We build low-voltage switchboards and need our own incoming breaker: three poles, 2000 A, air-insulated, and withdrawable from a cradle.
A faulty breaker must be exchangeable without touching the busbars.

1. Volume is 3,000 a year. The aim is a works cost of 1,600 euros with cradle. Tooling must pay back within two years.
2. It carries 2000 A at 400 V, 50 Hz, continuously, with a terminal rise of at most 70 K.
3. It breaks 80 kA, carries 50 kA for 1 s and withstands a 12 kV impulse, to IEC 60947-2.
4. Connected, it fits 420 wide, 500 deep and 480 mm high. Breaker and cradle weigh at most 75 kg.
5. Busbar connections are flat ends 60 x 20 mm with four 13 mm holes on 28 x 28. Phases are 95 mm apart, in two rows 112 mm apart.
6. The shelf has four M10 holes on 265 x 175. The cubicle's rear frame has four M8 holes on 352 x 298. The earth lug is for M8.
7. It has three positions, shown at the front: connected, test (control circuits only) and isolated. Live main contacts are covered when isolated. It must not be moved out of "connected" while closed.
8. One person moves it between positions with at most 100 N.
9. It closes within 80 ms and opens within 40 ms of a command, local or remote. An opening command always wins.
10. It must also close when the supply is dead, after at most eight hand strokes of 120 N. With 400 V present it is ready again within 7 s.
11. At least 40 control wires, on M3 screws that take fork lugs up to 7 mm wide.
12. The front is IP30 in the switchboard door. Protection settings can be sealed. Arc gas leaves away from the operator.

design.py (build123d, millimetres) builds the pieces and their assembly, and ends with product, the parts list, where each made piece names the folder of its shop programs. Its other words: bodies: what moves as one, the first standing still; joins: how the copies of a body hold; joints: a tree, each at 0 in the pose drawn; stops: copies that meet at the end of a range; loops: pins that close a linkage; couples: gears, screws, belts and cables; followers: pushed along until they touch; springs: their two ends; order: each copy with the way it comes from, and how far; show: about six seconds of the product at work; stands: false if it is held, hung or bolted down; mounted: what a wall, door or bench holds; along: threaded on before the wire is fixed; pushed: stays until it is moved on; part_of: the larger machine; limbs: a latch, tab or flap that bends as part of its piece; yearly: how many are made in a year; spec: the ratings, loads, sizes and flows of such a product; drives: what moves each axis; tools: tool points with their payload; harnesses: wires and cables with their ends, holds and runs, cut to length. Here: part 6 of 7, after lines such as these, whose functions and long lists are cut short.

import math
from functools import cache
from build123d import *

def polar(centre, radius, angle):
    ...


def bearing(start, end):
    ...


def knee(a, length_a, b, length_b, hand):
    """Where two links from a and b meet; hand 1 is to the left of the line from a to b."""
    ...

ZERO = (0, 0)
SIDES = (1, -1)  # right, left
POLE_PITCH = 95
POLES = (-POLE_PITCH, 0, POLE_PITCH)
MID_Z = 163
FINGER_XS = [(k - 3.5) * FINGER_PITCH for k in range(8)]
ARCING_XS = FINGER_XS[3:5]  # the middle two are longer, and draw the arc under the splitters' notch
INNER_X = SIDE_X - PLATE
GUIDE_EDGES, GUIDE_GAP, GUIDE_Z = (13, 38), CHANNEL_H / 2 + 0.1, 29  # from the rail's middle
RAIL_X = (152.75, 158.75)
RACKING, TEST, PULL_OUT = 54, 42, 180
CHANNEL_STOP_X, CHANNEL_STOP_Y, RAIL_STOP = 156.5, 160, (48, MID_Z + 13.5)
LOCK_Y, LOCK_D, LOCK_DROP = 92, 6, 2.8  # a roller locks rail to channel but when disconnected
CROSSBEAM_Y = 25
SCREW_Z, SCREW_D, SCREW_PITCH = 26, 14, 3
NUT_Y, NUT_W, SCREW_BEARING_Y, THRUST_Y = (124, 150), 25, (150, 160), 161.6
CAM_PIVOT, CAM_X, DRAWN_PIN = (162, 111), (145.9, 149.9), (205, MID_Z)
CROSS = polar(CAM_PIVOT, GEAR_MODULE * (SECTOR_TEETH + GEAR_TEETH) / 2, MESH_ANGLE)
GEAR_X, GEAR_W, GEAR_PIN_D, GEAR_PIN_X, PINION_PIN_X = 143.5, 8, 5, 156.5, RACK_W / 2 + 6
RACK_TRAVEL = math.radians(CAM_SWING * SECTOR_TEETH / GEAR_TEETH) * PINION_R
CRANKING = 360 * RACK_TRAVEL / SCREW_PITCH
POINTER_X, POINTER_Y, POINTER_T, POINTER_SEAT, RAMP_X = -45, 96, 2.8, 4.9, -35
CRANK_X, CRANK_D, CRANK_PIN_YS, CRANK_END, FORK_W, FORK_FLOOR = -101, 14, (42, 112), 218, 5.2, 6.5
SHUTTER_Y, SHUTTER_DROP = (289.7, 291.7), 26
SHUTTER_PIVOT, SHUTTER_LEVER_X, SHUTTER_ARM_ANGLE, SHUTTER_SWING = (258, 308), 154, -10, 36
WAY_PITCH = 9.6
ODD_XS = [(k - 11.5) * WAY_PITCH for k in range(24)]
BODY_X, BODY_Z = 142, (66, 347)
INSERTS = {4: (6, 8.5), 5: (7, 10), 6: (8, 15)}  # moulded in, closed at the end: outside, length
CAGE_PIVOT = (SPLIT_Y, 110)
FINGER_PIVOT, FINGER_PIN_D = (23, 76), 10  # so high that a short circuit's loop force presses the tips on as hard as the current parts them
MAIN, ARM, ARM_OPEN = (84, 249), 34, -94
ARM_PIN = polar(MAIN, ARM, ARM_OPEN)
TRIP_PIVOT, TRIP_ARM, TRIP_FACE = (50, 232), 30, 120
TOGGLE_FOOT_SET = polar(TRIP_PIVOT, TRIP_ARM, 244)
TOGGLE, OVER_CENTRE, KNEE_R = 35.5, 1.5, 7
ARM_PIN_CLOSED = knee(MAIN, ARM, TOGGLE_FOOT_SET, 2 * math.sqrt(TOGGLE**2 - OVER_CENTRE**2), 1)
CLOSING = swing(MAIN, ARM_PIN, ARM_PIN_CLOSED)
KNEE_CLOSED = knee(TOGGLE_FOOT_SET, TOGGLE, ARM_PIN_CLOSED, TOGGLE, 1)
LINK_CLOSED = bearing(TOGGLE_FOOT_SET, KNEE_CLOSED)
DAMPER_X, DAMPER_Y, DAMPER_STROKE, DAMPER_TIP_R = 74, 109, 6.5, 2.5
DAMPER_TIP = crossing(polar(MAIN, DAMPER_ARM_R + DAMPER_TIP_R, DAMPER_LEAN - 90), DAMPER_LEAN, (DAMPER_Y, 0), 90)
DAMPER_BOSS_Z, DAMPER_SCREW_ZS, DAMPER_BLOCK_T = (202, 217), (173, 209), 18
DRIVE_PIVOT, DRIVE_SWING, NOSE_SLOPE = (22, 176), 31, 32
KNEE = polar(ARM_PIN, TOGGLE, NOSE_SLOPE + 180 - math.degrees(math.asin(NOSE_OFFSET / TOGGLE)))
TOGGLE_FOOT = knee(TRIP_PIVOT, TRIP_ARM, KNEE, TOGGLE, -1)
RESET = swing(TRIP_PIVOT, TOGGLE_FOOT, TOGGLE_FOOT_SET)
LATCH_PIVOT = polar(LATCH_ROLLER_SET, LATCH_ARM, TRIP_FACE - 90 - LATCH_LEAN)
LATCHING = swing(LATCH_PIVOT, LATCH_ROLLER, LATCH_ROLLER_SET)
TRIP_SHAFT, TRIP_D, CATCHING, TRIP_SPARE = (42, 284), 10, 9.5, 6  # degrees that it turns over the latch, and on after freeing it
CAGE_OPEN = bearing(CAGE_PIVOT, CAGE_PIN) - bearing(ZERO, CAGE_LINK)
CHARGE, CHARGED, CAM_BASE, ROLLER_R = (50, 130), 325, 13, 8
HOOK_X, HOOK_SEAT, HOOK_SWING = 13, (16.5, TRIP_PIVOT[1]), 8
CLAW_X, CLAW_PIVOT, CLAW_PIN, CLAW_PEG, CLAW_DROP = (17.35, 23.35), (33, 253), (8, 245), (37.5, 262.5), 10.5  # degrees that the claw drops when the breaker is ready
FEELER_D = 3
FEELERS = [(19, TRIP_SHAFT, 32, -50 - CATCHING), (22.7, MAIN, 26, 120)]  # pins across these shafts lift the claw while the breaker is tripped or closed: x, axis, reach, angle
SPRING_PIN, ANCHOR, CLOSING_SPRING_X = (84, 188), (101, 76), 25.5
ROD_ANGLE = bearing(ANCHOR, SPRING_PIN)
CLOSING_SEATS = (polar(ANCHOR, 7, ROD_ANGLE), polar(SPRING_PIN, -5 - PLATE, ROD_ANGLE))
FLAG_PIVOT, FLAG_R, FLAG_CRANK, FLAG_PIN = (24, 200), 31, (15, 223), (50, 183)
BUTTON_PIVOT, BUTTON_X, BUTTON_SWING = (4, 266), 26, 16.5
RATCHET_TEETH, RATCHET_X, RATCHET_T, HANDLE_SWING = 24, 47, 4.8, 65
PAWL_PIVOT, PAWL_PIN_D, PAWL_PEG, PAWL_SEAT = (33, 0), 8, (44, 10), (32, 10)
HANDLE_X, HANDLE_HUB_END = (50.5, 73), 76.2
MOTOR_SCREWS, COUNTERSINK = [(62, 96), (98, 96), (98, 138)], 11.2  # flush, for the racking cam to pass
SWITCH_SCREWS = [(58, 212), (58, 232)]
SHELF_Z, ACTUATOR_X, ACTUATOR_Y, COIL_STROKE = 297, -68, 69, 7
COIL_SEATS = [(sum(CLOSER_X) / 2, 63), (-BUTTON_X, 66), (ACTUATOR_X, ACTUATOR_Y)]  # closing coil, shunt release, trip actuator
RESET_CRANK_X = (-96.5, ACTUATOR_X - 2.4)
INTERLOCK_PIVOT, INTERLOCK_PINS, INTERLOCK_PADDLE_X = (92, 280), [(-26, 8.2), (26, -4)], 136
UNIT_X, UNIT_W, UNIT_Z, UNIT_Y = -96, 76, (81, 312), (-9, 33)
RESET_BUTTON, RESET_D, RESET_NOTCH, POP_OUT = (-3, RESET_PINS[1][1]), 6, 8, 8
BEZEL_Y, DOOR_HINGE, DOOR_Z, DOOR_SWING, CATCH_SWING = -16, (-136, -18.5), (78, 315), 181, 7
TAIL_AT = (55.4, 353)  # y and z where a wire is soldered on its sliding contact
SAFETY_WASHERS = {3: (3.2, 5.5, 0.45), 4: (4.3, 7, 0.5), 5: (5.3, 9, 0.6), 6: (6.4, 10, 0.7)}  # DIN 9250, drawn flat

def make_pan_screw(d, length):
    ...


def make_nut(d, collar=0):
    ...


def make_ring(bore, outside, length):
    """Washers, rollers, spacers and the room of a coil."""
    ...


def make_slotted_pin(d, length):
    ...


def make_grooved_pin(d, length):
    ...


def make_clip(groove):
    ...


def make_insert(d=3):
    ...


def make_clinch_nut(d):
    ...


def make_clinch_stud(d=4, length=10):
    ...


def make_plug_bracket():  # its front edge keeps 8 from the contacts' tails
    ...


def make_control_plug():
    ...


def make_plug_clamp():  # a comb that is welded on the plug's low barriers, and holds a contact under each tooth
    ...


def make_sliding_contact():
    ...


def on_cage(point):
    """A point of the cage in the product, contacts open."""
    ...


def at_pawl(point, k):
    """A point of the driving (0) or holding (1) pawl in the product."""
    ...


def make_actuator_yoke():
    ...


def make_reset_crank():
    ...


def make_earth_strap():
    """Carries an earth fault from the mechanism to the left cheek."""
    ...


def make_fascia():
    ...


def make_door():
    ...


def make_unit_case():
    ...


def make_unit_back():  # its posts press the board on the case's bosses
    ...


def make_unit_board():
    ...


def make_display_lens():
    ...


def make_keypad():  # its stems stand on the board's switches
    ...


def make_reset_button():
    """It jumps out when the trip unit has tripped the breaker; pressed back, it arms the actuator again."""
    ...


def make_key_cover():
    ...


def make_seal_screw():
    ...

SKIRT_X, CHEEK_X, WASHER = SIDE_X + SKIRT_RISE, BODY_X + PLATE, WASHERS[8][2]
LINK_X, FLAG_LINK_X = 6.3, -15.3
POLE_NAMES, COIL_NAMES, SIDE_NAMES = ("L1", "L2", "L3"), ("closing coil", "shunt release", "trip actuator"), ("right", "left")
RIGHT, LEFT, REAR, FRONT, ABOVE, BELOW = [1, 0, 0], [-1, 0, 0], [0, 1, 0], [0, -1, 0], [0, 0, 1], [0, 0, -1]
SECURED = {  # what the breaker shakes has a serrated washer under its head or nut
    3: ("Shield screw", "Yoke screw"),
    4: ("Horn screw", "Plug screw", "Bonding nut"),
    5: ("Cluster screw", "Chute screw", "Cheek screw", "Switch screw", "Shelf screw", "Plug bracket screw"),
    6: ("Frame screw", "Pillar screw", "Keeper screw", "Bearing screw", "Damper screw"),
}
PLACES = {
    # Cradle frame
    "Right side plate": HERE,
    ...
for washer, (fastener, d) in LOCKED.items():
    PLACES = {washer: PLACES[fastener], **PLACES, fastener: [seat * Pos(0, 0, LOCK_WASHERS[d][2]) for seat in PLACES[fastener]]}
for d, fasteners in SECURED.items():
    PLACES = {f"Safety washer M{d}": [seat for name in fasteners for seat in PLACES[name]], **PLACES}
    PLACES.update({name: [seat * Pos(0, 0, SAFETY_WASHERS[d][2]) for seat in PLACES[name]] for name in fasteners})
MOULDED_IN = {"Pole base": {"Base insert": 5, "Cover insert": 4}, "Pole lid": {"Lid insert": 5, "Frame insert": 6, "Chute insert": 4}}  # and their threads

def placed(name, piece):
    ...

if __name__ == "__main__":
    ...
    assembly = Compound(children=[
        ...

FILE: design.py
        *placed("Actuator yoke", make_actuator_yoke()),  # Actuator yoke
        *placed("Reset crank", make_reset_crank()),  # Reset crank
        *placed("Reset pin", make_grooved_pin(4, 8)),  # Reset pin
        *placed("Reset clip", make_clip(6)),  # Reset clip
        *placed("Plug bracket", make_plug_bracket()),  # Plug bracket
        *placed("Fascia nut", make_clinch_nut(5)),  # Fascia nut
        *placed("Plug nut", make_clinch_nut(4)),  # Plug nut
        *placed("Plug bracket screw", make_pan_screw(5, 10)),  # Plug bracket screw
        *placed("Control plug", make_control_plug()),  # Control plug
        *placed("Sliding contact", make_sliding_contact()),  # Sliding contact
        *placed("Plug clamp", make_plug_clamp()),  # Plug clamp
        *placed("Plug screw", make_pan_screw(4, 16)),  # Plug screw
        *placed("Bonding stud", make_clinch_stud()),  # Bonding stud
        *placed("Bonding nut", make_nut(4)),  # Bonding nut
        *placed("Earth strap", make_earth_strap()),  # Earth strap
        *placed("Strap stud", make_clinch_stud(6, 16)),  # Strap stud
        *placed("Strap nut", make_nut(6, 1.8)),  # Strap nut
        *placed("Fascia", make_fascia()),  # Fascia
        *placed("Fascia screw", make_pan_screw(5, 10)),  # Fascia screw
        *placed("Door", make_door()),  # Door
        *placed("Door pin", make_slotted_pin(2, 10)),  # Door pin
        *placed("Trip unit case", make_unit_case()),  # Trip unit case
        *placed("Trip unit back", make_unit_back()),  # Trip unit back
        *placed("Trip unit board", make_unit_board()),  # Trip unit board
        *placed("Trip unit screw", make_pan_screw(2.9, 13)),  # Trip unit screw
        *placed("Mounting screw", make_pan_screw(3.5, 13)),  # Mounting screw
        *placed("Display lens", make_display_lens()),  # Display lens
        *placed("Keypad", make_keypad()),  # Keypad
        *placed("Reset button", make_reset_button()),  # Reset button
        *placed("Key cover", make_key_cover()),  # Key cover
        *placed("Seal insert", make_insert()),  # Seal insert
        *placed("Seal screw", make_seal_screw()),  # Seal screw
        *placed("Safety washer M3", make_ring(*SAFETY_WASHERS[3])),  # Safety washer M3
        *placed("Safety washer M4", make_ring(*SAFETY_WASHERS[4])),  # Safety washer M4
        *placed("Safety washer M5", make_ring(*SAFETY_WASHERS[5])),  # Safety washer M5
        *placed("Safety washer M6", make_ring(*SAFETY_WASHERS[6])),  # Safety washer M6
    ])


# The product

PAINTED, SHEET, NICKELLED = ("steel DC01", "#cfcfca paint"), ("steel DC01", "zinc steel"), ("steel DC01", "nickel")
STEEL, TURNED, SHAFT = ("mild steel S235", "zinc steel"), ("free-cutting steel 11SMnPb30", "zinc steel"), ("steel C45", "zinc steel")
HEADED, STRONG = ("cold-heading steel C10C", "zinc steel"), ("structural steel S355", "zinc steel")
CASED, HARD_PIN, ROLLER = ("case-hardening steel 16MnCr5", "blackened steel"), ("alloy steel 42CrMo4", "blackened steel"), ("bearing steel 100Cr6", "steel")
COPPER, WINDING, COILED = ("copper ETP", "silver"), ("copper winding", "copper"), ("spring steel", "blackened steel")
BLACK_BMC, RED_BMC, YELLOW = ("BMC", "black plastic"), ("BMC", "#d0141c plastic"), ("G10 laminate", "#e0c81e plastic")
BLACK_NYLON, GREY_NYLON = ("PA6-GF30 V0", "black plastic"), ("PA6-GF30 V0", "#d6d6d2 plastic")
MOTOR = {"bought": "charging gear motor 400 V 85 W, 12 rpm, 25 N m, with freewheel and limit switch", "material": "steel", "finish": "zinc steel"}
DAMPER = {"bought": "hydraulic shock absorber M10x1, stroke 7, 6 J, guided plunger", "material": "steel", "finish": "nickel"}
SWITCH = {"bought": "auxiliary switch, 4 changeover contacts 400 V 6 A", "material": "PA6-GF30 V0", "finish": "white plastic"}


def made(material, finish, **more):
    return {"material": material, "finish": finish, **more}


def male(d, pitch, start, end):
    return {"male": True, "d": d, "pitch": pitch, "from": [0, 0, start], "to": [0, 0, end]}


def female(d, pitch, start, end):
    return {**male(d, pitch, start, end), "male": False}


def lock_washer(d):
    return {"bought": f"lock washer DIN 127 B {d}", "material": "steel", "finish": "zinc steel"}


def safety_washer(d):
    return {"bought": f"serrated safety washer DIN 9250 S {d}", "material": "steel", "finish": "zinc steel"}


def grooved_pin(d, length):
    return {"bought": f"grooved pin ISO 8740 {d}x{length}", "material": "steel", "finish": "zinc steel"}


def necked_pin(length):
    return {"bought": f"grooved pin with neck DIN 1469 C 4x{length}", "material": "steel", "finish": "zinc steel"}


def hard_dowel(d, length):
    return {"bought": f"hardened dowel ISO 8734 {d}x{length}", "material": "steel", "finish": "steel"}


def spring_pin(d, length):
    return {"bought": f"spring pin ISO 8752 {d}x{length}, stainless", "material": "stainless spring steel 301", "finish": "stainless steel"}


def moulded_insert(d, pitch):
    return {"bought": f"knurled insert DIN 16903 M{d}, closed", "material": "brass C360", "finish": "brass", "threads": [female(d, pitch, 0, 0.5 - INSERTS[d][1])]}


def tapped(points):
    return [{"male": False, "d": 5, "pitch": 0.8, "from": [BODY_X, *p], "to": [BODY_X - 12, *p]} for p in points]


PIECES = {
    "Right side plate": made(*PAINTED),
    "Left side plate": made(*PAINTED),
    "Base plate": made(*SHEET),
    "Crossbeam": made(*SHEET),
    "Beam nut": {"bought": "CLINCH M5"},
    "Base nut": {"bought": "weld nut DIN 929 M8", "material": "steel", "finish": "steel", "threads": [female(8, 1.25, 0, 6.5)]},
    "Base washer": {"bought": "ISO7089 M8"},
    "Base lock washer": lock_washer(8),
    "Base bolt": {"bought": "ISO4017 M8x20"},
    "Earth stud": {"bought": "ISO4017 M8x30"},
    "Earth nut": {"bought": "ISO4032 M8"},
    "Earth washer": {"bought": "ISO7089 M8"},
    "Earth lock washer": lock_washer(8),
    "Top cover": made(*PAINTED),
    "Cover nut": {"bought": "CLINCH M4"},
    "Cover lock washer": lock_washer(4),
    "Cover screw": {"bought": "ISO7045 M4x10"},
    "Cover liner": made("GPO-3 laminate", "light grey plastic"),
    "Liner rivet": {"bought": "RIVET 3x3.5"},
    "Gas wall": made("GPO-3 laminate", "light grey plastic"),
    "Gas wall rivet": {"bought": "RIVET 3x4.5"},
    "Grip": made(*BLACK_NYLON),
    "Bridge": made(*PAINTED),
    "Bridge nut": {"bought": "CLINCH M5"},
    "Bridge washer": {"bought": "ISO7089 M5"},
    "Bridge lock washer": lock_washer(5),
    "Bridge screw": {"bought": "ISO7045 M5x12"},
    "Front beam": made(*BLACK_NYLON),
    "Beam screw": {"bought": "ISO7045 M5x20"},
    "Panel stay": made(*TURNED),
    "Stay washer": {"bought": "ISO7089 M6"},
    "Stay lock washer": lock_washer(6),
    "Stay nut": {"bought": "ISO4032 M6"},
    "Interlock cam": made(*GREY_NYLON),
    "Interlock insert": {"bought": "INSERT M4x4"},
    "Interlock lock washer": lock_washer(4),
    "Interlock screw": {"bought": "ISO7045 M4x8"},
    "Right upper guide": made(*STEEL),
    "Right lower guide": made(*STEEL),
    "Left upper guide": made(*STEEL),
    "Left lower guide": made(*STEEL),
    "Cam bearing": made(*STEEL),
    "Guide rivet": made(*HEADED, set=True),
    "Guide spacer": made(*TURNED),
    "Boss rivet": made(*HEADED, set=True),
    "Guide screw": {"bought": "ISO7045 M5x20"},
    "Guide washer": {"bought": "ISO7089 M5"},
    "Guide lock washer": lock_washer(5),
    "Guide nut": {"bought": "ISO4032 M5"},
    "Channel stop": {"bought": "dog point screw ISO 4028 M6x20", "material": "steel", "finish": "blackened steel", "threads": [male(6, 1, 0, -16.8)]},
    "Earth leaf": made(*COPPER),
    "Earth leaf screw": {"bought": "ISO7380 M4x10"},
    "Right channel": made(*STEEL),
    "Left channel": made(*STEEL),
    "Rail stop": grooved_pin(5, 8),
    "Drive plate": made(*SHEET),
    "Drive pin": made(*HEADED),
    "Lock roller": {"bought": "ISO2338 6x6"},
    "Rail": made(*STRONG),
    "Handle packer": made(*SHEET),
    "Right rail handle": made(*STRONG),
    "Left rail handle": made(*STRONG),
    "Lead screw": made(*SHAFT),
    "Stop sleeve": made(*STEEL),
    "Screw bearing": made(*STEEL),
    "Screw bush": {"bought": "flanged sintered bush ISO 2795 10x13x10", "material": "sintered bronze", "finish": "bronze"},
    "Thrust washer": {"bought": "ISO7089 M8"},
    "Thrust nut": {"bought": "ISO7040 M8"},
    "Racking nut": made("bronze CuSn12", "bronze"),
    "Rack": made(*SHAFT),
    "Push plate": made(*SHEET),
    "Pointer rod": made(*STEEL),
    "Pointer clip": {"bought": "push-on retaining clip for shaft 5", "material": "spring steel", "finish": "blackened steel", "flexible": True},
    "Pointer": made("PA6", "white plastic"),
    "Cross shaft": made(*SHAFT),
    "Cross bearing": made("sintered steel", "steel"),
    "Cross bearing screw": {"bought": "ISO4762 M6x16"},
    "Rack pinion": made(*SHAFT),
    "Side gear": made(*SHAFT),
    "Gear pin": spring_pin(GEAR_PIN_D, 22),
    "Racking cam": made(*STRONG),
    "Cam hub": made(*STRONG),
    "Hub ring": {"bought": "snap ring for shaft 14", "material": "spring steel", "finish": "zinc steel", "grams": 1, "flexible": True},
    "Crank grip": made("alloy steel 42CrMo4", "chrome"),
    "Crank arm": made(*HARD_PIN),
    "Crank shank": made(*HARD_PIN),
    "Crank pin": spring_pin(4, 12),
    "Rear panel": made(*BLACK_BMC),
    "Mask insert": {**moulded_insert(4, 0.7), "bought": "knurled expansion insert M4 for thermosets"},
    "Panel washer": {"bought": "ISO7089 M8"},
    "Panel lock washer": lock_washer(8),
    "Panel bolt": {"bought": "ISO4017 M8x25"},
    "Panel nut": {"bought": "ISO4032 M8"},
    "Terminal bar": made(*COPPER),
    "Bar bracket": made(*SHEET),
    "Bar pin": spring_pin(5, 26),
    "Bracket screw": {"bought": "ISO7045 M5x16"},
    "Bracket nut": {"bought": "ISO4032 M5"},
    "Cluster frame": made("stainless steel 304", "stainless steel"),
    "Cluster screw": {"bought": "ISO7045 M5x12"},
    "Cluster finger": made(*COPPER),
    "Cluster spring": made("stainless spring steel 301", "stainless steel", flexible=True),
    "Cluster pin": spring_pin(5, 70),
    "Shutter mask": made(*YELLOW),
    "Mask screw": {"bought": "ISO7045 M4x8"},
    "Shutter": made(*YELLOW),
    "Shutter pin": necked_pin(10),
    "Mask pin": necked_pin(12),
    "Shutter guide": made(*HEADED, threads=[male(4, 0.7, 0, -7)]),
    "Shutter spring": made(*COILED),
    "Shutter lever": made(*SHEET),
    "Lever pin": grooved_pin(6, 14),
    "Shutter stud": made(*TURNED),
    "Stud clip": {"bought": "DIN6799 8", "flexible": True},
    "Stud washer": {"bought": "ISO7089 M8"},
    "Stud lock washer": lock_washer(8),
    "Stud nut": {"bought": "ISO4032 M8"},
    "Terminal carrier": made(*GREY_NYLON),
    "Terminal front": made(*GREY_NYLON),
    "Odd strip": made("brass C260", "nickel"),
    "Even strip": made("brass C260", "nickel"),
    "Terminal insert": {"bought": "INSERT M3x4"},
    "Terminal screw": {"bought": "pan head terminal screw M3x6 with captive washer, ISO 10644", "material": "steel", "finish": "zinc steel", "threads": [male(3, 0.5, -0.5, -6)]},
    "Carrier washer": {"bought": "ISO7089 M5"},
    "Carrier lock washer": lock_washer(5),
    "Carrier screw": {"bought": "ISO7045 M5x12"},
    "Post screw": {"bought": "ISO7045 M4x22"},
    "Post nut": {"bought": "ISO4032 M4"},
    "Terminal hanger": made(*SHEET),
    "Hanger nut": {"bought": "CLINCH M5"},
    "Hanger washer": {"bought": "ISO7089 M5"},
    "Hanger lock washer": lock_washer(5),
    "Hanger screw": {"bought": "ISO7045 M5x10"},
    "Pole base": made(*BLACK_BMC),
    "Base insert": moulded_insert(5, 0.8),
    "Cover insert": moulded_insert(4, 0.7),
    "Pole lid": made(*BLACK_BMC),
    "Lid insert": moulded_insert(5, 0.8),
    "Frame insert": moulded_insert(6, 1),
    "Chute insert": moulded_insert(4, 0.7),
    "Body bolt": {"bought": "ISO4762 M6x130"},
    "Body washer": {"bought": "ISO7089 M6"},
    "Body nut": {"bought": "ISO7040 M6"},
    "Upper stub": made(*COPPER),
    "Lower stub": made(*COPPER),
    "Stub plate": made(*SHEET),
    "Stub washer": {"bought": "DIN137 M6"},
    "Stub screw": {"bought": "ISO4762 M6x20"},
    "Fixed tip": made("silver contact AgSnO2", "silver"),
    "Arc horn": made(*NICKELLED),
    "Arcing tip": made("tungsten-copper contact", "copper"),
    "Horn screw": {"bought": "ISO7045 M4x8"},
    "Cage": made(*BLACK_BMC),
    "Cage pivot": {"bought": "ISO2338 10x80"},
    "Finger pin": hard_dowel(FINGER_PIN_D, 65),
    "Finger stop": grooved_pin(6, 65),
    "Cage pin": grooved_pin(8, 32),
    "Finger": made(*COPPER),
    "Arcing finger": made(*COPPER),
    "Moving tip": made("silver contact AgNi", "silver"),
    "Contact spring": made(*COILED),
    "Spring shield": made("aramid paper", "#e8dcb4 plastic"),
    "Braid": {"bought": "flexible copper braid 70 mm2, 5.6 wide, press-welded ends", "material": "copper ETP", "finish": "copper", "grams": 37, "flexible": True},
    "Pole link": made(*YELLOW),
    "Transformer case": made("PBT-GF30 V0", "black plastic"),
    "Transformer core": made("grain-oriented electrical steel", "steel"),
    "Transformer winding": made(*WINDING),
    "Sensor former": made(*YELLOW),
    "Sensor winding": made(*WINDING),
    "Transformer potting": made("cast epoxy", "black plastic"),
    "Transformer cover": made("GPO-3 laminate", "black plastic"),
    "Transformer screw": {"bought": "ISO7045 M4x8"},
    "Chute housing": made(*RED_BMC),
    "Arc runner": made(*NICKELLED),
    "Splitter": made(*NICKELLED),
    "Chute baffle": made(*RED_BMC),
    "Chute screen": made(*NICKELLED),
    "Chute cap": made(*RED_BMC),
    "Cap screw": {"bought": "TAPPING 3.5x13"},
    "Chute screw": {"bought": "ISO7045 M5x12"},
    "Chute bolt": {"bought": "ISO7045 M4x22"},
    "Right cheek": made(*SHEET),
    "Left cheek": made(*SHEET),
    "Cheek dowel": grooved_pin(8, 10),
    "Cheek screw": {"bought": "ISO7045 M5x12"},
    "Carrying pin": made(*HEADED),
    "Right frame": made(*STEEL),
    "Left frame": made(*STEEL),
    "Frame screw": {"bought": "ISO4762 M6x16"},
    "Pillar": made(*TURNED),
    "Pillar screw": {"bought": "ISO4017 M6x16"},
    "Keeper": made("phosphor bronze", "bronze"),
    "Keeper screw": {"bought": "ISO4762 M6x14"},
    "Keeper nut": {"bought": "CLINCH M6"},
    "Foot nut": {"bought": "CLINCH M5"},
    "Bush": made("bronze CuSn12", "bronze"),
    "Pivot shaft": made(*HARD_PIN),
    "Pivot sleeve": made(*STEEL),
    "Hook spacer": made(*STEEL),
    "Hook sleeve": made(*STEEL),
    "Trip pivot": made(*HARD_PIN),
    "Trip sleeve": made(*STEEL),
    "Guide collar": made(*STEEL),
    "Guide sleeve": made(*STEEL),
    "Stop pin": made(*HARD_PIN),
    "Main shaft": made(*STRONG),
    "Main arm": made(*STRONG),
    "Main bearing": made("sintered steel", "steel"),
    "Bearing screw": {"bought": "ISO4762 M6x25"},
    "Damper arm": made(*STRONG),
    "Damper block": made(*STEEL, threads=[female(10, 1, *DAMPER_BOSS_Z)]),
    "Damper screw": {"bought": "ISO4762 M6x30"},
    "Damper case": {**DAMPER, "grams": 22, "threads": [male(10, 1, -7, -46)]},
    "Damper plunger": {**DAMPER, "grams": 3},
    "Damper nut": {"bought": "lock nut M10x1, 14 across flats, 3 high", "material": "steel", "finish": "zinc steel", "threads": [female(10, 1, 0, 3)]},
    "Short pin": made(*HARD_PIN),
    "Short pin clip": {"bought": "DIN6799 6", "flexible": True},
    "Arm pin": made(*HARD_PIN),
    "Arm pin clip": {"bought": "DIN6799 6", "flexible": True},
    "Trip lever": made(*CASED),
    "Trip stop": made(*HARD_PIN),
    "Reset spring": made(*COILED, flexible=True),
    "Front link": made(*CASED),
    "Rear link": made(*CASED),
    "Knee pin": made(*HARD_PIN),
    "Knee clip": {"bought": "DIN6799 6", "flexible": True},
    "Knee roller": made(*ROLLER),
    "Trip shaft": made(*CASED),
    "Trip spring": made(*COILED),
    "Trip screw": {"bought": "ISO7045 M4x16"},
    "Trip nut": {"bought": "ISO4032 M4"},
    "Latch shaft": made(*HARD_PIN),
    "Latch sleeve": made(*STEEL),
    "Trip latch": made(*CASED),
    "Latch pin": hard_dowel(8, 16),
    "Latch bearing": {"bought": "needle roller cage K 8x11x10", "material": "bearing steel 100Cr6", "finish": "steel", "grams": 2},
    "Latch roller": made(*ROLLER),
    "Latch spring": made(*COILED),
    "Drive lever": made(*CASED),
    "Roller axle": hard_dowel(8, 20),
    "Cam roller": made(*ROLLER),
    "Spring pin": made(*HARD_PIN),
    "Flag pin": grooved_pin(4, 24),
    "Spring rod": made(*CASED),
    "Spring seat": made(*HARD_PIN),
    "Spring anchor": made(*HARD_PIN),
    "Closing spring": made(*COILED),
    "Opening spring": made(*COILED),
    "Charging shaft": made("case-hardening steel 16MnCr5", "blackened steel"),
    "Charging cam": made(*CASED),
    "Hook pin": made(*ROLLER),
    "Hook bearing": {"bought": "needle roller cage K 5x8x8", "material": "bearing steel 100Cr6", "finish": "steel", "grams": 0.7},
    "Hook roller": made(*ROLLER),
    "Closing hook": made(*CASED),
    "Claw pin": grooved_pin(3, 12),
    "Closing lever": made(*STRONG),
    "Claw": made(*CASED),
    "Claw stud": made(*STEEL, set=True),
    "Claw peg": grooved_pin(3, 8),
    "Claw spring": made(*COILED, flexible=True),
    "Feeler pin": grooved_pin(FEELER_D, 35),
    "Hook spring": made(*COILED),
    "Spring guide": made(*STEEL),
    "Button pin": made(*TURNED),
    "Open button": made("PC-ABS V0", "#e0241c plastic", folder="button"),
    "Close button": made("PC-ABS V0", "#2aa05a plastic", folder="button"),
    "Button spring": made(*COILED),
    "Flag stud": made(*STRONG, set=True),
    "Flag clip": {"bought": "DIN6799 5", "flexible": True},
    "Spring flag": made("PA6", "white plastic"),
    "Contact flag": made("PA6", "#6fae1c plastic"),
    "Flag crank pin": grooved_pin(3, 5),
    "Flag link": made(*SHEET),
    "Ratchet": made(*CASED),
    "Ratchet shim": {"bought": "shim ring DIN 988 16x22x1", "material": "steel", "finish": "steel"},
    "Pawl": made(*CASED),
    "Driving pawl pin": made(*STRONG),
    "Holding pawl pin": made(*STRONG),
    "Pawl clip": {"bought": "DIN6799 6", "flexible": True},
    "Pawl peg": made(*TURNED),
    "Pawl spring": made(*COILED),
    "Handle": made("PA6-GF30", "#2b2b2b plastic"),
    "Handle plate": made(*STRONG),
    "Handle screw": {"bought": "countersunk thread-forming screw for plastics 3.5x16", "material": "steel", "finish": "zinc steel", "threads": [male(3.5, -1.6, -1.9, -16)]},
    "Handle shield": made("steel DC01", "black paint"),
    "Shield screw": {"bought": "ISO7045 M3x6"},
    "Handle spring": made(*COILED, flexible=True),
    "Motor case": {**MOTOR, "grams": 1900, "threads": tapped(MOTOR_SCREWS)},
    "Motor shaft": {**MOTOR, "grams": 50},
    "Motor screw": {"bought": "ISO10642 M5x12"},
    "Interlock lever": made(*SHEET),
    "Interlock pin": grooved_pin(5, 16),
    "Interlock stud": made(*TURNED),
    "Switch case": {**SWITCH, "grams": 180, "threads": tapped(SWITCH_SCREWS)},
    "Switch plunger": {**SWITCH, "grams": 6},
    "Switch screw": {"bought": "ISO7045 M5x12"},
    "Coil shelf": made(*SHEET),
    "Shelf screw": {"bought": "ISO7045 M5x12"},
    "Spring peg": grooved_pin(2.5, 6),
    "Coil core": made(*TURNED),
    "Bobbin": made("PBT-GF30 V0", "black plastic"),
    "Coil winding": made(*WINDING),
    "Coil jacket": made("PBT-GF30 V0", "black plastic"),
    "Coil rectifier": {"bought": "solenoid pulse rectifier 400 V 2 A with varistor, one pulse of 60 ms for each command", "material": "PBT-GF30 V0", "finish": "black plastic", "grams": 2},
    "Actuator winding": made(*WINDING),
    "Coil yoke": made(*SHEET),
    "Yoke screw": {"bought": "ISO7045 M3x8"},
    "Closing plunger": made(*TURNED),
    "Trip plunger": made(*TURNED),
    "Plunger clip": {"bought": "DIN6799 3.2", "flexible": True},
    "Plunger spring": made(*COILED),
    "Actuator plunger": made(*TURNED),
    "Actuator spring": made(*COILED),
    "Actuator pole": made(*TURNED),
    "Actuator magnet": {"bought": "disc magnet NdFeB N35SH 12 x 2", "material": "magnet NdFeB", "finish": "nickel", "grams": 1.7},
    "Actuator yoke": made(*SHEET),
    "Reset crank": made(*STRONG),
    "Reset pin": grooved_pin(4, 8),
    "Reset clip": {"bought": "DIN6799 6", "flexible": True},
    "Plug bracket": made(*SHEET),
    "Fascia nut": {"bought": "CLINCH M5"},
    "Plug nut": {"bought": "CLINCH M4"},
    "Plug bracket screw": {"bought": "ISO7045 M5x10"},
    "Control plug": made(*BLACK_NYLON),
    "Sliding contact": made("phosphor bronze", "silver", flexible=True),
    "Plug clamp": made(*BLACK_NYLON),
    "Plug screw": {"bought": "ISO7045 M4x16"},
    "Bonding stud": {"bought": "STUD M4x10"},
    "Bonding nut": {"bought": "ISO4032 M4"},
    "Earth strap": made("copper ETP", "tin"),
    "Strap stud": {"bought": "STUD M6x16"},
    "Strap nut": {"bought": "ISO7040 M6"},
    "Fascia": made("PC-ABS V0", "#d6d6d2 plastic"),
    "Fascia screw": {"bought": "ISO7045 M5x10"},
    "Door": made("PC", "clear"),
    "Door pin": spring_pin(2, 10),
    "Trip unit case": made("PC-ABS V0", "black plastic"),
    "Trip unit back": made("PC-ABS V0", "black plastic"),
    "Trip unit board": made("FR4", "green plastic"),
    "Trip unit screw": {"bought": "TAPPING 2.9x13"},
    "Mounting screw": {"bought": "TAPPING 3.5x13"},
    "Display lens": made("PC", "#8c1410 plastic"),
    "Keypad": made("silicone", "dark grey plastic"),
    "Reset button": made("PC-ABS V0", "#e0241c plastic"),
    "Key cover": made("PC", "clear"),
    "Seal insert": {"bought": "INSERT M3x4"},
    "Seal screw": made("brass C360", "brass"),
    "Safety washer M3": safety_washer(3),
    "Safety washer M4": safety_washer(4),
    "Safety washer M5": safety_washer(5),
    "Safety washer M6": safety_washer(6),
}


def every(*names):
    return [f"{name}-{k + 1}" for name in names for k in range(len(PLACES[name]))]


def share(k, of, *names):
    """The copies that belong to side, pole or way k of so many."""
    return [copy for name in names for n, copy in enumerate(every(name)) if n * of // len(PLACES[name]) == k]


def washers(copies):
    return [WASHER_UNDER[copy] for copy in copies if copy in WASHER_UNDER]


def joined(name, to, how):
    """Joins each copy of a piece to its own copy of another."""
    return [[copy, holder, how] for k, holder in enumerate(every(to)) for copy in share(k, len(PLACES[to]), name)]


def hinge(name, on, pivot, travel=None, x=0, **more):
    return {"name": name, "type": "hinge", "on": on, "moves": name, "at": [x, *pivot], "axis": [1, 0, 0], **({"range": travel} if travel else {}), **more}


def slide(name, on, at, axis, travel, **more):
    return {"name": name, "type": "slide", "on": on, "moves": name, "at": at, "axis": axis, "range": travel, **more}


def toward(angle):
    return [0, *polar(ZERO, 1, angle)]


CHANNELS = ("racking", "left channel")
MOVING = {  # rollers and needle cages also turn on their pins, and each contact finger rocks by itself
    "lead screw": every("Lead screw", "Thrust washer", "Thrust nut"),
    "rack": every("Rack", "Racking nut", "Push plate"),
    "pointer": every("Pointer rod", "Pointer clip", "Pointer"),
    "cross shaft": every("Cross shaft", "Rack pinion", "Side gear", "Gear pin"),
    **{f"{side} cam": share(k, 2, "Racking cam", "Cam hub", "Hub ring") for k, side in enumerate(SIDE_NAMES)},
    **{f"{side} shutter lever": share(k, 2, "Shutter lever", "Lever pin") for k, side in enumerate(SIDE_NAMES)},
    "shutter": every("Shutter", "Shutter pin"),
    "crank": ["Crank grip-1", "Crank pin-1"],
    "crank arm": ["Crank arm-1"],
    "crank shank": ["Crank shank-1", "Crank pin-2"],
    **{CHANNELS[k]: [f"{side.capitalize()} channel-1", *share(k, 2, "Rail stop", "Drive plate", "Drive pin")] for k, side in enumerate(SIDE_NAMES)},
    **{f"{side} lock": share(k, 2, "Lock roller") for k, side in enumerate(SIDE_NAMES)},
    "charge": every("Charging shaft", "Charging cam", "Hook pin", "Hook bearing", "Hook roller", "Ratchet", "Ratchet shim", "Motor shaft"),
    "handle": [*every("Handle", "Handle plate", "Handle screw", "Driving pawl pin"), "Pawl clip-1", "Pawl peg-1", "Pawl spring-1"],
    "driving pawl": ["Pawl-1"],
    "holding pawl": ["Pawl-2"],
    "drive lever": every("Drive lever", "Roller axle", "Cam roller", "Spring pin", "Flag pin"),
    "spring rods": every("Spring anchor", "Spring rod"),
    **{f"{side} spring seat": share(k, 2, "Spring seat", "Closing spring") for k, side in enumerate(SIDE_NAMES)},
    "spring flag": every("Spring flag"),
    "main shaft": [*every("Main shaft", "Main arm", "Damper arm", "Arm pin", "Arm pin clip"), *every("Short pin")[:2], *every("Short pin clip")[:4], "Feeler pin-2"],
    **{f"{side} damper": share(k, 2, "Damper plunger") for k, side in enumerate(SIDE_NAMES)},
    "trip lever": ["Trip lever-1", *share(2, 3, "Short pin", "Short pin clip")],
    "front links": every("Front link", "Knee pin", "Knee clip", "Knee roller"),
    "rear links": every("Rear link"),
    "contact flag": every("Contact flag", "Flag crank pin"),
    "flag link": every("Flag link"),
    **{f"cage {pole}": share(k, 3, "Cage", "Finger pin", "Finger stop", "Cage pin", "Contact spring") for k, pole in enumerate(POLE_NAMES)},
    **{f"fingers {pole}": share(k, 3, "Finger", "Arcing finger", "Moving tip", "Spring shield") for k, pole in enumerate(POLE_NAMES)},
    **{f"link {pole}": share(k, 3, "Pole link") for k, pole in enumerate(POLE_NAMES)},
    "trip latch": every("Trip latch", "Latch pin", "Latch bearing", "Latch roller"),
    "trip shaft": ["Trip shaft-1", "Feeler pin-1"],
    "closing hook": every("Closing hook"),
    "closing lever": every("Closing lever", "Hook sleeve", "Claw stud"),
    "claw": every("Claw", "Claw pin", "Claw peg"),
    "open button": every("Open button"),
    "close button": every("Close button"),
    **{name: [copy, f"Plunger clip-{k + 1}"] for k, (name, copy) in enumerate(zip(COIL_NAMES, every("Closing plunger", "Trip plunger")))},
    "trip actuator": every("Actuator plunger"),
    "reset crank": every("Reset crank", "Reset pin"),
    "reset button": every("Reset button"),
    "interlock": every("Interlock lever", "Interlock pin"),
    "auxiliary switch": every("Switch plunger"),
    "door": every("Door"),
}
WASHER_UNDER = {copy: washer for d, fasteners in SECURED.items() for copy, washer in zip(every(*fasteners), every(f"Safety washer M{d}"))}
BREAKER = every(*list(PLACES)[list(PLACES).index("Pole base"):])
ON_RAILS = [*every("Rail", "Handle packer", "Right rail handle", "Left rail handle"), *BREAKER, *washers(BREAKER)]  # drawn out, the breaker lifts off its rails

DISCONNECTED = {"lead screw": CRANKING}
READY = {"charge": CHARGED, "trip lever": RESET}
KNEE_BENT = bearing(KNEE, ARM_PIN) - bearing(TOGGLE_FOOT, KNEE)
KNEE_READY = knee(TOGGLE_FOOT_SET, TOGGLE, ARM_PIN, TOGGLE, -1)
STRAIGHTENED = bearing(KNEE_CLOSED, ARM_PIN_CLOSED) - LINK_CLOSED - KNEE_BENT
FOLDED = bearing(KNEE_READY, ARM_PIN) - bearing(TOGGLE_FOOT_SET, KNEE_READY) - KNEE_BENT

JOINTS = [  # a hinge without a range goes only as far as its gears or links take it
    {**hinge("lead screw", "cradle", (CROSSBEAM_Y, SCREW_Z), [0, CRANKING]), "axis": FRONT, "holds_by": ["Racking nut-1", "Lead screw-1"]},  # the thread locks itself
    slide("rack", "cradle", [0, NUT_Y[0], SCREW_Z], FRONT, [0, RACK_TRAVEL]),
    {**hinge("pointer", "cradle", (CROSSBEAM_Y, SCREW_Z), [-3, 93], POINTER_X), "axis": FRONT},
    hinge("cross shaft", "cradle", CROSS),
    *[hinge(f"{side} cam", "cradle", CAM_PIVOT, x=s * INNER_X) for s, side in zip(SIDES, SIDE_NAMES)],
    *[slide(channel, "cradle", [s * RAIL_X[1], CHANNEL_STOP_Y, MID_Z], FRONT, [0, RACKING]) for s, channel in zip(SIDES, CHANNELS)],
    *[slide(f"{side} lock", channel, [s * sum(RAIL_X) / 2, LOCK_Y, MID_Z - GUIDE_GAP], BELOW, [0, LOCK_DROP]) for s, side, channel in zip(SIDES, SIDE_NAMES, CHANNELS)],
    {**slide("rails", "racking", [RAIL_X[1], CHANNEL_STOP_Y, MID_Z], FRONT, [0, PULL_OUT], after=DISCONNECTED), "moves": "breaker"},
    *[hinge(f"{side} shutter lever", "cradle", SHUTTER_PIVOT, [-SHUTTER_SWING, 0], s * SHUTTER_LEVER_X) for s, side in zip(SIDES, SIDE_NAMES)],

    slide("shutter", "cradle", [0, SHUTTER_Y[0], MID_Z], BELOW, [0, SHUTTER_DROP]),
    slide("crank", "cradle", [CRANK_X, CROSSBEAM_Y, SCREW_Z], FRONT, [0, 230], comes_out=True),  # out of its stowage; folded, its socket goes on the lead screw's square
    *[{**hinge(name, on, (y, SCREW_Z), [-90, 90], CRANK_X, after={"crank": 230}, holds_by="hand"), "axis": ABOVE} for name, on, y in zip(("crank arm", "crank shank"), ("crank", "crank arm"), CRANK_PIN_YS)],
    hinge("charge", "breaker", CHARGE, [0, 360]),  # one turn a closing, always the same way; the hook stops it when charged
    hinge("handle", "breaker", CHARGE, [0, HANDLE_SWING], HANDLE_X[0]),
    hinge("driving pawl", "handle", at_pawl(PAWL_PIVOT, 0), [-20, 1], RATCHET_X),
    hinge("holding pawl", "breaker", at_pawl(PAWL_PIVOT, 1), [-20, 1], RATCHET_X),
    hinge("drive lever", "breaker", DRIVE_PIVOT, [-DRIVE_SWING - 1.5, 0]),
    hinge("spring rods", "breaker", ANCHOR, [-1, 9]),
    *[slide(f"{side} spring seat", "spring rods", [s * CLOSING_SPRING_X, *CLOSING_SEATS[1]], toward(ROD_ANGLE), [-36, 1]) for s, side in zip(SIDES, SIDE_NAMES)],
    hinge("spring flag", "breaker", FLAG_PIVOT, [-21, 1], 20),
    hinge("trip lever", "breaker", TRIP_PIVOT, [0, RESET], after={"charge": CHARGED}),
    hinge("main shaft", "breaker", MAIN, [0, CLOSING], after=READY),
    *[slide(f"{side} damper", "breaker", [s * DAMPER_X, DAMPER_Y, DAMPER_TIP[1] - 5], ABOVE, [0, DAMPER_STROKE]) for s, side in zip(SIDES, SIDE_NAMES)],
    hinge("front links", "trip lever", TOGGLE_FOOT),
    hinge("rear links", "front links", KNEE, [STRAIGHTENED, FOLDED], after=READY),
    hinge("contact flag", "breaker", FLAG_PIVOT, x=-20),
    hinge("flag link", "main shaft", ARM_PIN, x=FLAG_LINK_X),
    *[hinge(f"cage {pole}", "breaker", CAGE_PIVOT, x=x) for x, pole in zip(POLES, POLE_NAMES)],
    *[hinge(f"link {pole}", "main shaft", ARM_PIN, x=x) for x, pole in zip(POLES, POLE_NAMES)],
    *[hinge(f"fingers {pole}", f"cage {pole}", on_cage(FINGER_PIVOT), [0, 7], x) for x, pole in zip(POLES, POLE_NAMES)],
    hinge("open button", "breaker", BUTTON_PIVOT, [0, BUTTON_SWING], -BUTTON_X),
    hinge("close button", "breaker", BUTTON_PIVOT, [0, BUTTON_SWING], BUTTON_X),
    *[slide(name, "breaker", [*seat, SHELF_Z], BELOW, [0, COIL_STROKE]) for seat, name in zip(COIL_SEATS, COIL_NAMES)],
    hinge("interlock", "breaker", INTERLOCK_PIVOT, [0, 16], CHEEK_X),
    hinge("reset crank", "breaker", LATCH_PIVOT, x=sum(RESET_CRANK_X) / 2),
    slide("reset button", "breaker", [UNIT_X + RESET_BUTTON[0], UNIT_Y[0], RESET_BUTTON[1]], FRONT, [0, POP_OUT]),
    hinge("trip latch", "breaker", LATCH_PIVOT, [-1, LATCHING + 0.5]),
    hinge("trip shaft", "breaker", TRIP_SHAFT, [-TRIP_SPARE, CATCHING]),
    hinge("closing hook", "breaker", DRIVE_PIVOT, [-HOOK_SWING, 0], HOOK_X),
    hinge("closing lever", "breaker", DRIVE_PIVOT, [-HOOK_SWING, 0], BUTTON_X),
    hinge("claw", "closing lever", CLAW_PIVOT, [-16, CLAW_DROP], CLAW_X[0]),
    slide("auxiliary switch", "breaker", [POLE_PITCH, 60, ARM_PIN[1]], REAR, [0, 6]),
    {"name": "door", "type": "hinge", "on": "breaker", "moves": "door", "at": [*DOOR_HINGE, DOOR_Z[0]], "axis": BELOW, "range": [0, DOOR_SWING], "after": {"door catch": CATCH_SWING}, "holds_by": "hand"},
]


def put(way, travel, *lots):
    """One step for each lot, and one before it for its safety washers; a lot is a piece's name for all its copies, a copy, a group or a list of copies."""
    lots = [lot if isinstance(lot, list) else every(lot) if lot in PLACES else [lot] for lot in lots]
    return [{"put": copies, **({"from": way, "travel": travel} if way else {})} for lot in lots for copies in (washers(lot), lot) if copies]


def put_by(path, *lots):
    return [{**step, "path": path} for step in put(None, 0, *lots)]


def group(name, first, *steps):
    return {"group": name, "steps": [*put(None, 0, first), *(step for lot in steps for step in lot)]}


def alternate(copies):
    """Neighbours that touch go in as two lots."""
    return copies[::2], copies[1::2]


def in_place(how, copies):
    return [{"put": copies, "in_place": how}]


def moulded(name):
    """The inserts stand in the tool, and the piece is moulded round them."""
    return group(f"{name.lower()} moulding", every(*MOULDED_IN[name]), put(REAR, 20, name))


def from_both_sides(travel, *names, way=1):
    return [step for name in names for k, s in enumerate(SIDES) for step in put([s * way, 0, 0], travel, share(k, 2, name))]


def tipped_fingers(k):
    """The fingers of a pole from left to right, each with its tip."""
    main, arcing = iter(share(k, 3, "Finger")), iter(share(k, 3, "Arcing finger"))
    return [(next(arcing if x in ARCING_XS else main), tip) for x, tip in zip(FINGER_XS, share(k, 3, "Moving tip"))]


def pole_groups(k):
    def own(*names):
        return [share(k, 3, name) for name in names]

    pole, back = POLE_NAMES[k], toward(CAGE_OPEN)
    return [
        *[group(f"tipped {finger}", finger, put(back, 10, tip)) for finger, tip in tipped_fingers(k)],
        group(f"horn {pole}", *own("Arc horn"), put(FRONT, 10, *own("Arcing tip"))),
        group(f"fixed contact {pole}", *own("Upper stub"), put(FRONT, 10, *own("Fixed tip")), put(ABOVE, 50, f"@horn {pole}", *own("Horn screw"))),
        group(f"conductor {pole}", *own("Lower stub"), put(FRONT, 20, *own("Braid")), put(toward(CAGE_OPEN + 90), 110, *alternate([f"@tipped {finger}" for finger, _ in tipped_fingers(k)]))),
        group(f"moving contact {pole}", *own("Cage"), put(RIGHT, 90, *own("Finger stop", "Cage pivot")), put(back, 50, *own("Contact spring", "Spring shield"), f"@conductor {pole}"),
              put(RIGHT, 80, *own("Finger pin")), put(FRONT, 30, *own("Pole link")), put(RIGHT, 55, *own("Cage pin"))),
        group(f"sensor {pole}", *own("Sensor former"), in_place("wound", *own("Sensor winding"))),
        group(f"transformer {pole}", *own("Transformer core"), in_place("wound", *own("Transformer winding")), put(FRONT, 30, *own("Transformer case")), put(REAR, 20, f"@sensor {pole}"),
              in_place("poured", *own("Transformer potting"))),
        group(f"chute {pole}", *own("Chute housing"), put(ABOVE, 110, *own("Arc runner", "Splitter", "Chute baffle", "Chute screen", "Chute cap", "Cap screw"))),
    ]


def cluster_group(k):
    rows = [put(way, 30, *alternate(share(2 * k + n, 12, "Cluster finger")), f"Cluster spring-{2 * k + n + 1}") for n, way in enumerate((ABOVE, BELOW))]
    return group(f"cluster {k + 1}", f"Cluster frame-{k + 1}", *rows, put(RIGHT, 75, share(k, 6, "Cluster pin")))


def side_groups(k):
    def own(*names):
        return [share(k, 2, name) for name in names]

    side, outside, inside = SIDE_NAMES[k], [SIDES[k], 0, 0], [-SIDES[k], 0, 0]
    hand = side.capitalize()
    return [
        group(f"{side} guide", f"{hand} lower guide", put(BELOW, 10, *own("Cam bearing")), put(inside, 25, *own("Guide screw"))),
        group(f"{side} handle", *own("Rail"), put(inside, 40, *own("Handle packer"), f"{hand} rail handle")),
        group(f"{side} rail", f"{hand} channel", put(inside, 10, *own("Drive plate", "Drive pin")), put(FRONT, 280, f"@{side} handle"), put(outside, 10, *own("Rail stop")),
              put(BELOW, 10, *own("Lock roller")), put_by([[0, 0, -8], [30 * SIDES[k], 0, 0]], f"@{side} guide"), put(ABOVE, 25, f"{hand} upper guide", *own("Channel stop"))),
        group(f"{side} cam", *own("Cam hub"), put(inside, 10, *own("Racking cam"))),
        group(f"{side} side", f"{hand} side plate", put(inside, 40, *own("Guide spacer"), f"@{side} rail", *own("Guide rivet", "Boss rivet", "Panel stay", "Shutter stud", "Earth leaf", "Earth leaf screw")),
              put(outside, 30, *own("Guide washer", "Guide lock washer", "Guide nut", "Stay washer", "Stay lock washer", "Stay nut", "Stud washer", "Stud lock washer", "Stud nut", "Grip")),
              put(inside, 30, f"@{side} cam", *own("Shutter lever", "Lever pin")),
              put(outside, 10, *own("Hub ring")), put(FRONT, 15, *own("Stud clip")), *([] if k else [put(inside, 10, "@interlock cam"), put(outside, 10, "Interlock lock washer", "Interlock screw")])),
    ]


def poles(name):
    return [f"@{name} {pole}" for pole in POLE_NAMES]


ORDER = [
    *map(moulded, MOULDED_IN),
    *[step for k in range(3) for step in pole_groups(k)],
    group("main shaft", "Main shaft", put(RIGHT, 260, "Main arm-2", "Main arm-1", "Damper arm-2", "Main arm-4", "Main arm-3", "Damper arm-1", "Main arm-6", "Main arm-5"), from_both_sides(15, "Main bearing"),
          put(toward(FEELERS[1][-1]), 25, "Feeler pin-2")),
    group("hook roller", "Hook pin", put(LEFT, 15, "Hook bearing", "Hook roller")),
    group("cam shaft", "Charging shaft", from_both_sides(90, "Charging cam"), put(RIGHT, 20, "@hook roller")),
    group("closing springs", "Spring anchor", put(RIGHT, 25, "Spring rod-2", "Spring rod-1"), put(LEFT, 25, "Spring rod-3", "Spring rod-4"), put(toward(ROD_ANGLE), 120, "Closing spring", "Spring seat")),
    group("drive lever", "Drive lever", put(RIGHT, 70, "Roller axle", "Spring pin", "Flag pin", "Pivot shaft"), from_both_sides(15, "Cam roller"), put(LEFT, 45, "Pivot sleeve"),
          put(toward(ROD_ANGLE + 180), 30, "@closing springs"), put(BELOW, 90, "@cam shaft")),
    group("toggle", "Trip lever", put(RIGHT, 50, "Trip pivot", "Short pin-3"), put(LEFT, 45, "Trip sleeve"), from_both_sides(15, "Front link"), put(BELOW, 20, "Knee roller"), put(RIGHT, 30, "Knee pin"),
          from_both_sides(10, "Rear link"), put(FRONT, 15, "Knee clip", share(2, 3, "Short pin clip")), put(LEFT, 45, "Reset spring")),
    group("latch roller", "Latch roller", put(LEFT, 10, "Latch bearing")),
    group("trip latch", "Trip latch-1", put(LEFT, 20, "Latch pin", "@latch roller", "Trip latch-2"), put(LEFT, 60, "Latch shaft"), from_both_sides(95, "Latch sleeve")),
    group("closing hook", "Closing hook", put(REAR, 20, "Hook spring", "Spring guide")),
    group("closing lever", "Closing lever", put(RIGHT, 14, "Hook sleeve", "Claw", "Claw stud", "Claw pin", "Claw peg")),
    group("linkage", "@toggle", put(ABOVE, 40, "@trip latch"), put(FRONT, 30, "Trip shaft"), put(BELOW, 60, "@drive lever"),
          put(RIGHT, 140, "Hook spacer", "Guide collar", "@closing hook", "@closing lever", "Guide sleeve", "Claw spring"), put(toward(FEELERS[0][-1] + 180), 35, "Feeler pin-1")),
    group("right frame", "Right frame", put(RIGHT, 20, "Holding pawl pin", "Pawl peg-2"), put(ABOVE, 5, "Foot nut-1"), put(LEFT, 30, "Bush-1", "Keeper nut-1", "Flag stud-1", "Opening spring-1", "Spring flag"), put(FRONT, 12, "Flag clip-1")),
    group("mechanism", "Left frame", put(ABOVE, 5, "Foot nut-2"), put(RIGHT, 18, "Strap stud-1"), put(RIGHT, 40, "Bush-2", "Keeper nut-2", "Flag stud-2", "Opening spring-2", "Contact flag", "Flag crank pin"), put(FRONT, 12, "Flag clip-2"),
          put(RIGHT, 130, "Flag link", every("Pillar")[:2], "Trip stop", "Open button", "Button pin", "@linkage", "Stop pin", "Close button", "@right frame"),
          put(RIGHT, 20, every("Pillar screw")[0:4:2]), put(LEFT, 20, every("Pillar screw")[1:4:2])),
    group("handle", "Handle plate", put(LEFT, 25, "Driving pawl pin", "Pawl peg-1"), put(RIGHT, 25, "Handle"), put(LEFT, 25, "Handle screw", "Pawl-1", "Pawl spring-1"), put(FRONT, 12, "Pawl clip-1")),
    *[group(f"{side} damper", f"Damper block-{k + 1}", put(BELOW, 55, share(k, 2, "Damper case", "Damper plunger"), f"Damper nut-{k + 1}")) for k, side in enumerate(SIDE_NAMES)],
    *[group(name, f"Bobbin-{k}", in_place("wound", [f"Coil winding-{k}"]), put(FRONT, 30, f"Coil jacket-{k}", f"Coil rectifier-{k}")) for k, name in enumerate(COIL_NAMES[:2], 1)],
    group("trip actuator", "Bobbin-3", in_place("wound", every("Actuator winding"))),
    group("coils", "Coil shelf", put(BELOW, 12, "Bonding stud-2"), put(ABOVE, 40, "Bonding nut-2", "Spring peg", "Coil core", *[f"@{name}" for name in COIL_NAMES]),
          put(ABOVE, 90, "Trip nut", "Trip screw", "Actuator plunger", "Actuator spring", "Actuator pole", "Actuator magnet", "Actuator yoke", "Coil yoke", "Yoke screw", "Plunger spring", "Closing plunger", "Trip plunger"),
          put(LEFT, 10, "Plunger clip")),
    group("reset crank", "Reset crank", put(LEFT, 12, "Reset pin")),
    group("trip unit", "Trip unit case", put(REAR, 60, "Display lens", "Keypad", "Trip unit board", "Trip unit back", "Trip unit screw", "Reset button"), put(FRONT, 15, "Seal insert", "Key cover", "Seal screw")),
    group("left cheek", "Left cheek", put(LEFT, 18, share(1, 2, "Carrying pin"), share(1, 2, "Cheek dowel"), "Bonding stud-3", "Strap stud-2"), put(RIGHT, 12, "Bonding nut-3"),
          put(FRONT, 20, "@trip unit"), put(REAR, 20, "Mounting screw")),
    group("right cheek", "Right cheek", put(RIGHT, 20, share(0, 2, "Carrying pin"), share(0, 2, "Cheek dowel"), "Interlock lever", "Interlock stud", "Interlock pin"),
          put(LEFT, 20, every("Motor case", "Motor shaft"), every("Switch case", "Switch plunger")), put(RIGHT, 15, "Motor screw", "Switch screw")),
    group("plug", "Plug bracket", put(ABOVE, 12, "Bonding stud-1"), put(BELOW, 12, "Bonding nut-1"), put(REAR, 10, "Fascia nut"), put(BELOW, 10, "Plug nut"), put(ABOVE, 25, "Control plug", "Sliding contact", "Plug clamp", "Plug screw")),
    group("fascia", "Fascia", put(FRONT, 20, "Door"), put(BELOW, 12, "Door pin-1"), put(ABOVE, 12, "Door pin-2")),
    group("breaker", "@pole base moulding", put(FRONT, 160, *poles("fixed contact"), *poles("moving contact")), put(REAR, 110, "Stub plate", "Stub washer", "Stub screw", *poles("transformer"), "Transformer cover", "Transformer screw"),
          put_by([[0, -3.2, -0.3], [0, -16, -4.4], [0, -115, 0]], "@pole lid moulding"),
          put(FRONT, 140, share(0, 2, "Body washer"), "Body bolt"), put(REAR, 50, share(1, 2, "Body washer"), "Body nut"), put(ABOVE, 100, *poles("chute"), "Chute screw", "Chute bolt"),
          put(FRONT, 60, "@main shaft", "Bearing screw", "@mechanism"), put(FRONT, 140, "Frame screw"), put(RIGHT, 190, "Arm pin", "Short pin-1"), put(LEFT, 60, "Short pin-2"),
          put(FRONT, 10, "Arm pin clip", every("Short pin clip")[:4]), put_by([[0, 9, 0], [0, 0, 110]], "Pillar-3"),
          [{"put": [keeper], "path": [[22 * s, 0, 0], [0, 9, 0], [0, 0, -45], [0, -140, 0]]} for keeper, s in zip(every("Keeper"), SIDES)], from_both_sides(20, "Keeper screw"),
          put_by([[18, 0, 0], [0, 3, 0], [0, 0, 110]], "Pillar screw-5"), put_by([[-18, 0, 0], [0, 3, 0], [0, 0, 110]], "Pillar screw-6"),
          put_by([[0, 0, -12], [0, -130, 0]], "@right damper", "@left damper"), put(FRONT, 40, "Damper screw"),
          put(RIGHT, 110, "Handle shield", "Shield screw", "Ratchet", "Ratchet shim", "Pawl-2", "Pawl spring-2"), put(FRONT, 12, "Pawl clip-2"), put(RIGHT, 45, "@handle", "Handle spring"),
          put(ABOVE, 90, "@coils"), put(FRONT, 15, "Shelf screw", "Latch spring", "Trip spring", "Button spring"), put(LEFT, 30, "@reset crank"), put(FRONT, 12, "Reset clip"), put(FRONT, 20, "@plug", "Plug bracket screw"),
          put(RIGHT, 70, "@right cheek"), put(LEFT, 100, "Earth strap"), put(LEFT, 14, "Strap nut-1"), put(LEFT, 100, "@left cheek"), from_both_sides(15, "Cheek screw"),
          put_by([[14, 0, 0], [0, -22, 0], [0, 0, -70]], "Strap nut-2"),
          put(FRONT, 80, "@fascia", every("Fascia screw")[:2]), put(BELOW, 15, every("Fascia screw")[2:])),
    group("interlock cam", "Interlock cam", put(RIGHT, 10, "Interlock insert")),
    *[step for k in range(2) for step in side_groups(k)],
    group("rack", "Rack", put(ABOVE, 20, "Racking nut"), put(LEFT, 20, "Push plate")),
    group("cross shaft", "Cross shaft", put(RIGHT, 180, "Rack pinion"), put(LEFT, 180, "Cross bearing"), from_both_sides(30, "Side gear"), put(REAR, 30, "Gear pin")),
    *[group(f"terminal {k + 1}", f"Terminal bar-{k + 1}", put(BELOW, 10, f"Bar bracket-{2 * k + 2}"), put(ABOVE, 30, f"Bar bracket-{2 * k + 1}", share(k, 6, "Bar pin"))) for k in range(6)],
    *[cluster_group(k) for k in range(6)],
    group("rear panel", "Rear panel", put(FRONT, 70, "Bracket nut", "Mask insert"), put(REAR, 50, *[f"@terminal {k + 1}" for k in range(6)], "Bracket screw"),
          put(FRONT, 60, *[f"@cluster {k + 1}" for k in range(6)], "Cluster screw", "Shutter mask", "Mask screw", "Shutter", "Shutter guide", "Shutter pin", "Mask pin", "Shutter spring")),
    group("lower tier", "Terminal front", put(FRONT, 15, every("Terminal insert")[:24]), put(ABOVE, 50, "Odd strip"), put(FRONT, 15, every("Terminal screw")[:24])),
    group("terminals", "Terminal carrier", put(FRONT, 80, every("Terminal insert")[24:], "Even strip", every("Terminal screw")[24:], "@lower tier")),
    *[group(f"hanger {k + 1}", f"Terminal hanger-{k + 1}", put(BELOW, 10, share(k, 2, "Hanger nut"))) for k in range(2)],
    group("bridge", "Bridge", put(LEFT, 10, share(0, 3, "Bridge nut")), put(RIGHT, 10, share(1, 3, "Bridge nut")), put(REAR, 10, share(2, 3, "Bridge nut")), put(BELOW, 50, "@hanger 1", "@hanger 2"),
          put(ABOVE, 15, "Hanger washer", "Hanger lock washer", "Hanger screw"), put(FRONT, 50, "@terminals", "Carrier washer", "Carrier lock washer", "Carrier screw", "Post nut"), put(REAR, 25, "Post screw")),
    group("top cover", "Top cover", from_both_sides(10, "Cover nut", way=-1), put(BELOW, 100, "Cover liner"), put(ABOVE, 12, "Liner rivet"),
          put(BELOW, 100, "Gas wall"), put(FRONT, 12, "Gas wall rivet")),
    *put(None, 0, "Base plate"),
    *put(FRONT, 20, "Crossbeam"),
    *put(LEFT, 10, every("Base nut")[:3]),
    *put(RIGHT, 32, every("Base nut")[3:], "Earth stud"),
    *put(REAR, 50, "Beam nut", "Pointer rod"),
    *put(ABOVE, 30, "Pointer clip"),
    *put(REAR, 70, "@rack"),
    *put(ABOVE, 50, "Screw bearing", "Stop sleeve"),
    *put(REAR, 15, "Screw bush"),
    {"put": ["Lead screw-1"], "from": FRONT, "travel": 160, "lead": -SCREW_PITCH, "at": [0, CROSSBEAM_Y, SCREW_Z]},
    *put(REAR, 20, "Thrust washer", "Thrust nut"),
    *put(ABOVE, 50, "@cross shaft", "Cross bearing screw"),
    *put(LEFT, 40, "@left side"),
    group("breaker and bridge", "@breaker", put(ABOVE, 30, "@bridge")),
    *put(RIGHT, 40, "@breaker and bridge"),
    *put(RIGHT, 40, "@right side"),
    *from_both_sides(30, "Base washer"),
    *put(RIGHT, 25, every("Base lock washer")[:3], every("Base bolt")[:3]),
    *put(LEFT, 25, every("Base lock washer")[3:], every("Base bolt")[3:]),
    *put(LEFT, 30, "Earth nut-1", "Earth washer", "Earth lock washer", "Earth nut-2"),
    *put(REAR, 70, "@rear panel", every("Panel washer")[4:]),
    *[{"put": every(name)[2 * k:2 * k + 2], "path": [[0, -26, 0], [40 * s, 0, 0]]} for name in ("Panel washer", "Panel lock washer", "Panel bolt") for k, s in enumerate(SIDES)],
    *put(REAR, 15, "Panel nut"),
    *put_by([[0, 3, 0], [0, 0, 100]], "@top cover"),  # down behind the bridge, then forward
    *from_both_sides(15, "Bridge washer", "Bridge lock washer", "Bridge screw", "Cover lock washer", "Cover screw"),
    *put(FRONT, 50, "Front beam", "Beam screw", "Pointer"),
    group("crank", "Crank arm", put(FRONT, 20, "Crank grip"), put(REAR, 20, "Crank shank"), put(ABOVE, 15, "Crank pin")),
    *put(FRONT, 240, "@crank"),
]


# Wiring


def way_x(number):
    return (number - 24) * WAY_PITCH / 2


def tails(numbers):
    """The soldered ends on the sliding contacts of these terminals."""
    return {f"t{n}": {"on": f"Sliding contact-{(n + 1) // 2 if n % 2 else len(ODD_XS) + n // 2}", "by": "solder", "at": [way_x(n), *TAIL_AT], "out": BELOW} for n in numbers}


def leads(copy, at, out, row, pitch=3):
    return {"on": copy, "by": "lead", "at": list(at), "out": out, "row": row, "pitch": pitch}


def socket(ref, **more):
    return {"board": "Trip unit board-1", "ref": ref, "out": REAR, **more}


def dressed(start, *rest):
    return {"via": [start, 0, *[stop if isinstance(stop, str) else list(stop) for stop in rest]], "dressed": True}


def hanging(a, b):
    """The length of a wire that hangs straight at both ends and sweeps sideways between them."""
    return round(math.dist(a, b) + 0.12 * abs(a[0] - b[0]))


def fan(numbers, fork, at):
    return [[f"t{n}", hanging((way_x(n), TAIL_AT[0], TAIL_AT[1] - 1), at), fork] for n in numbers]
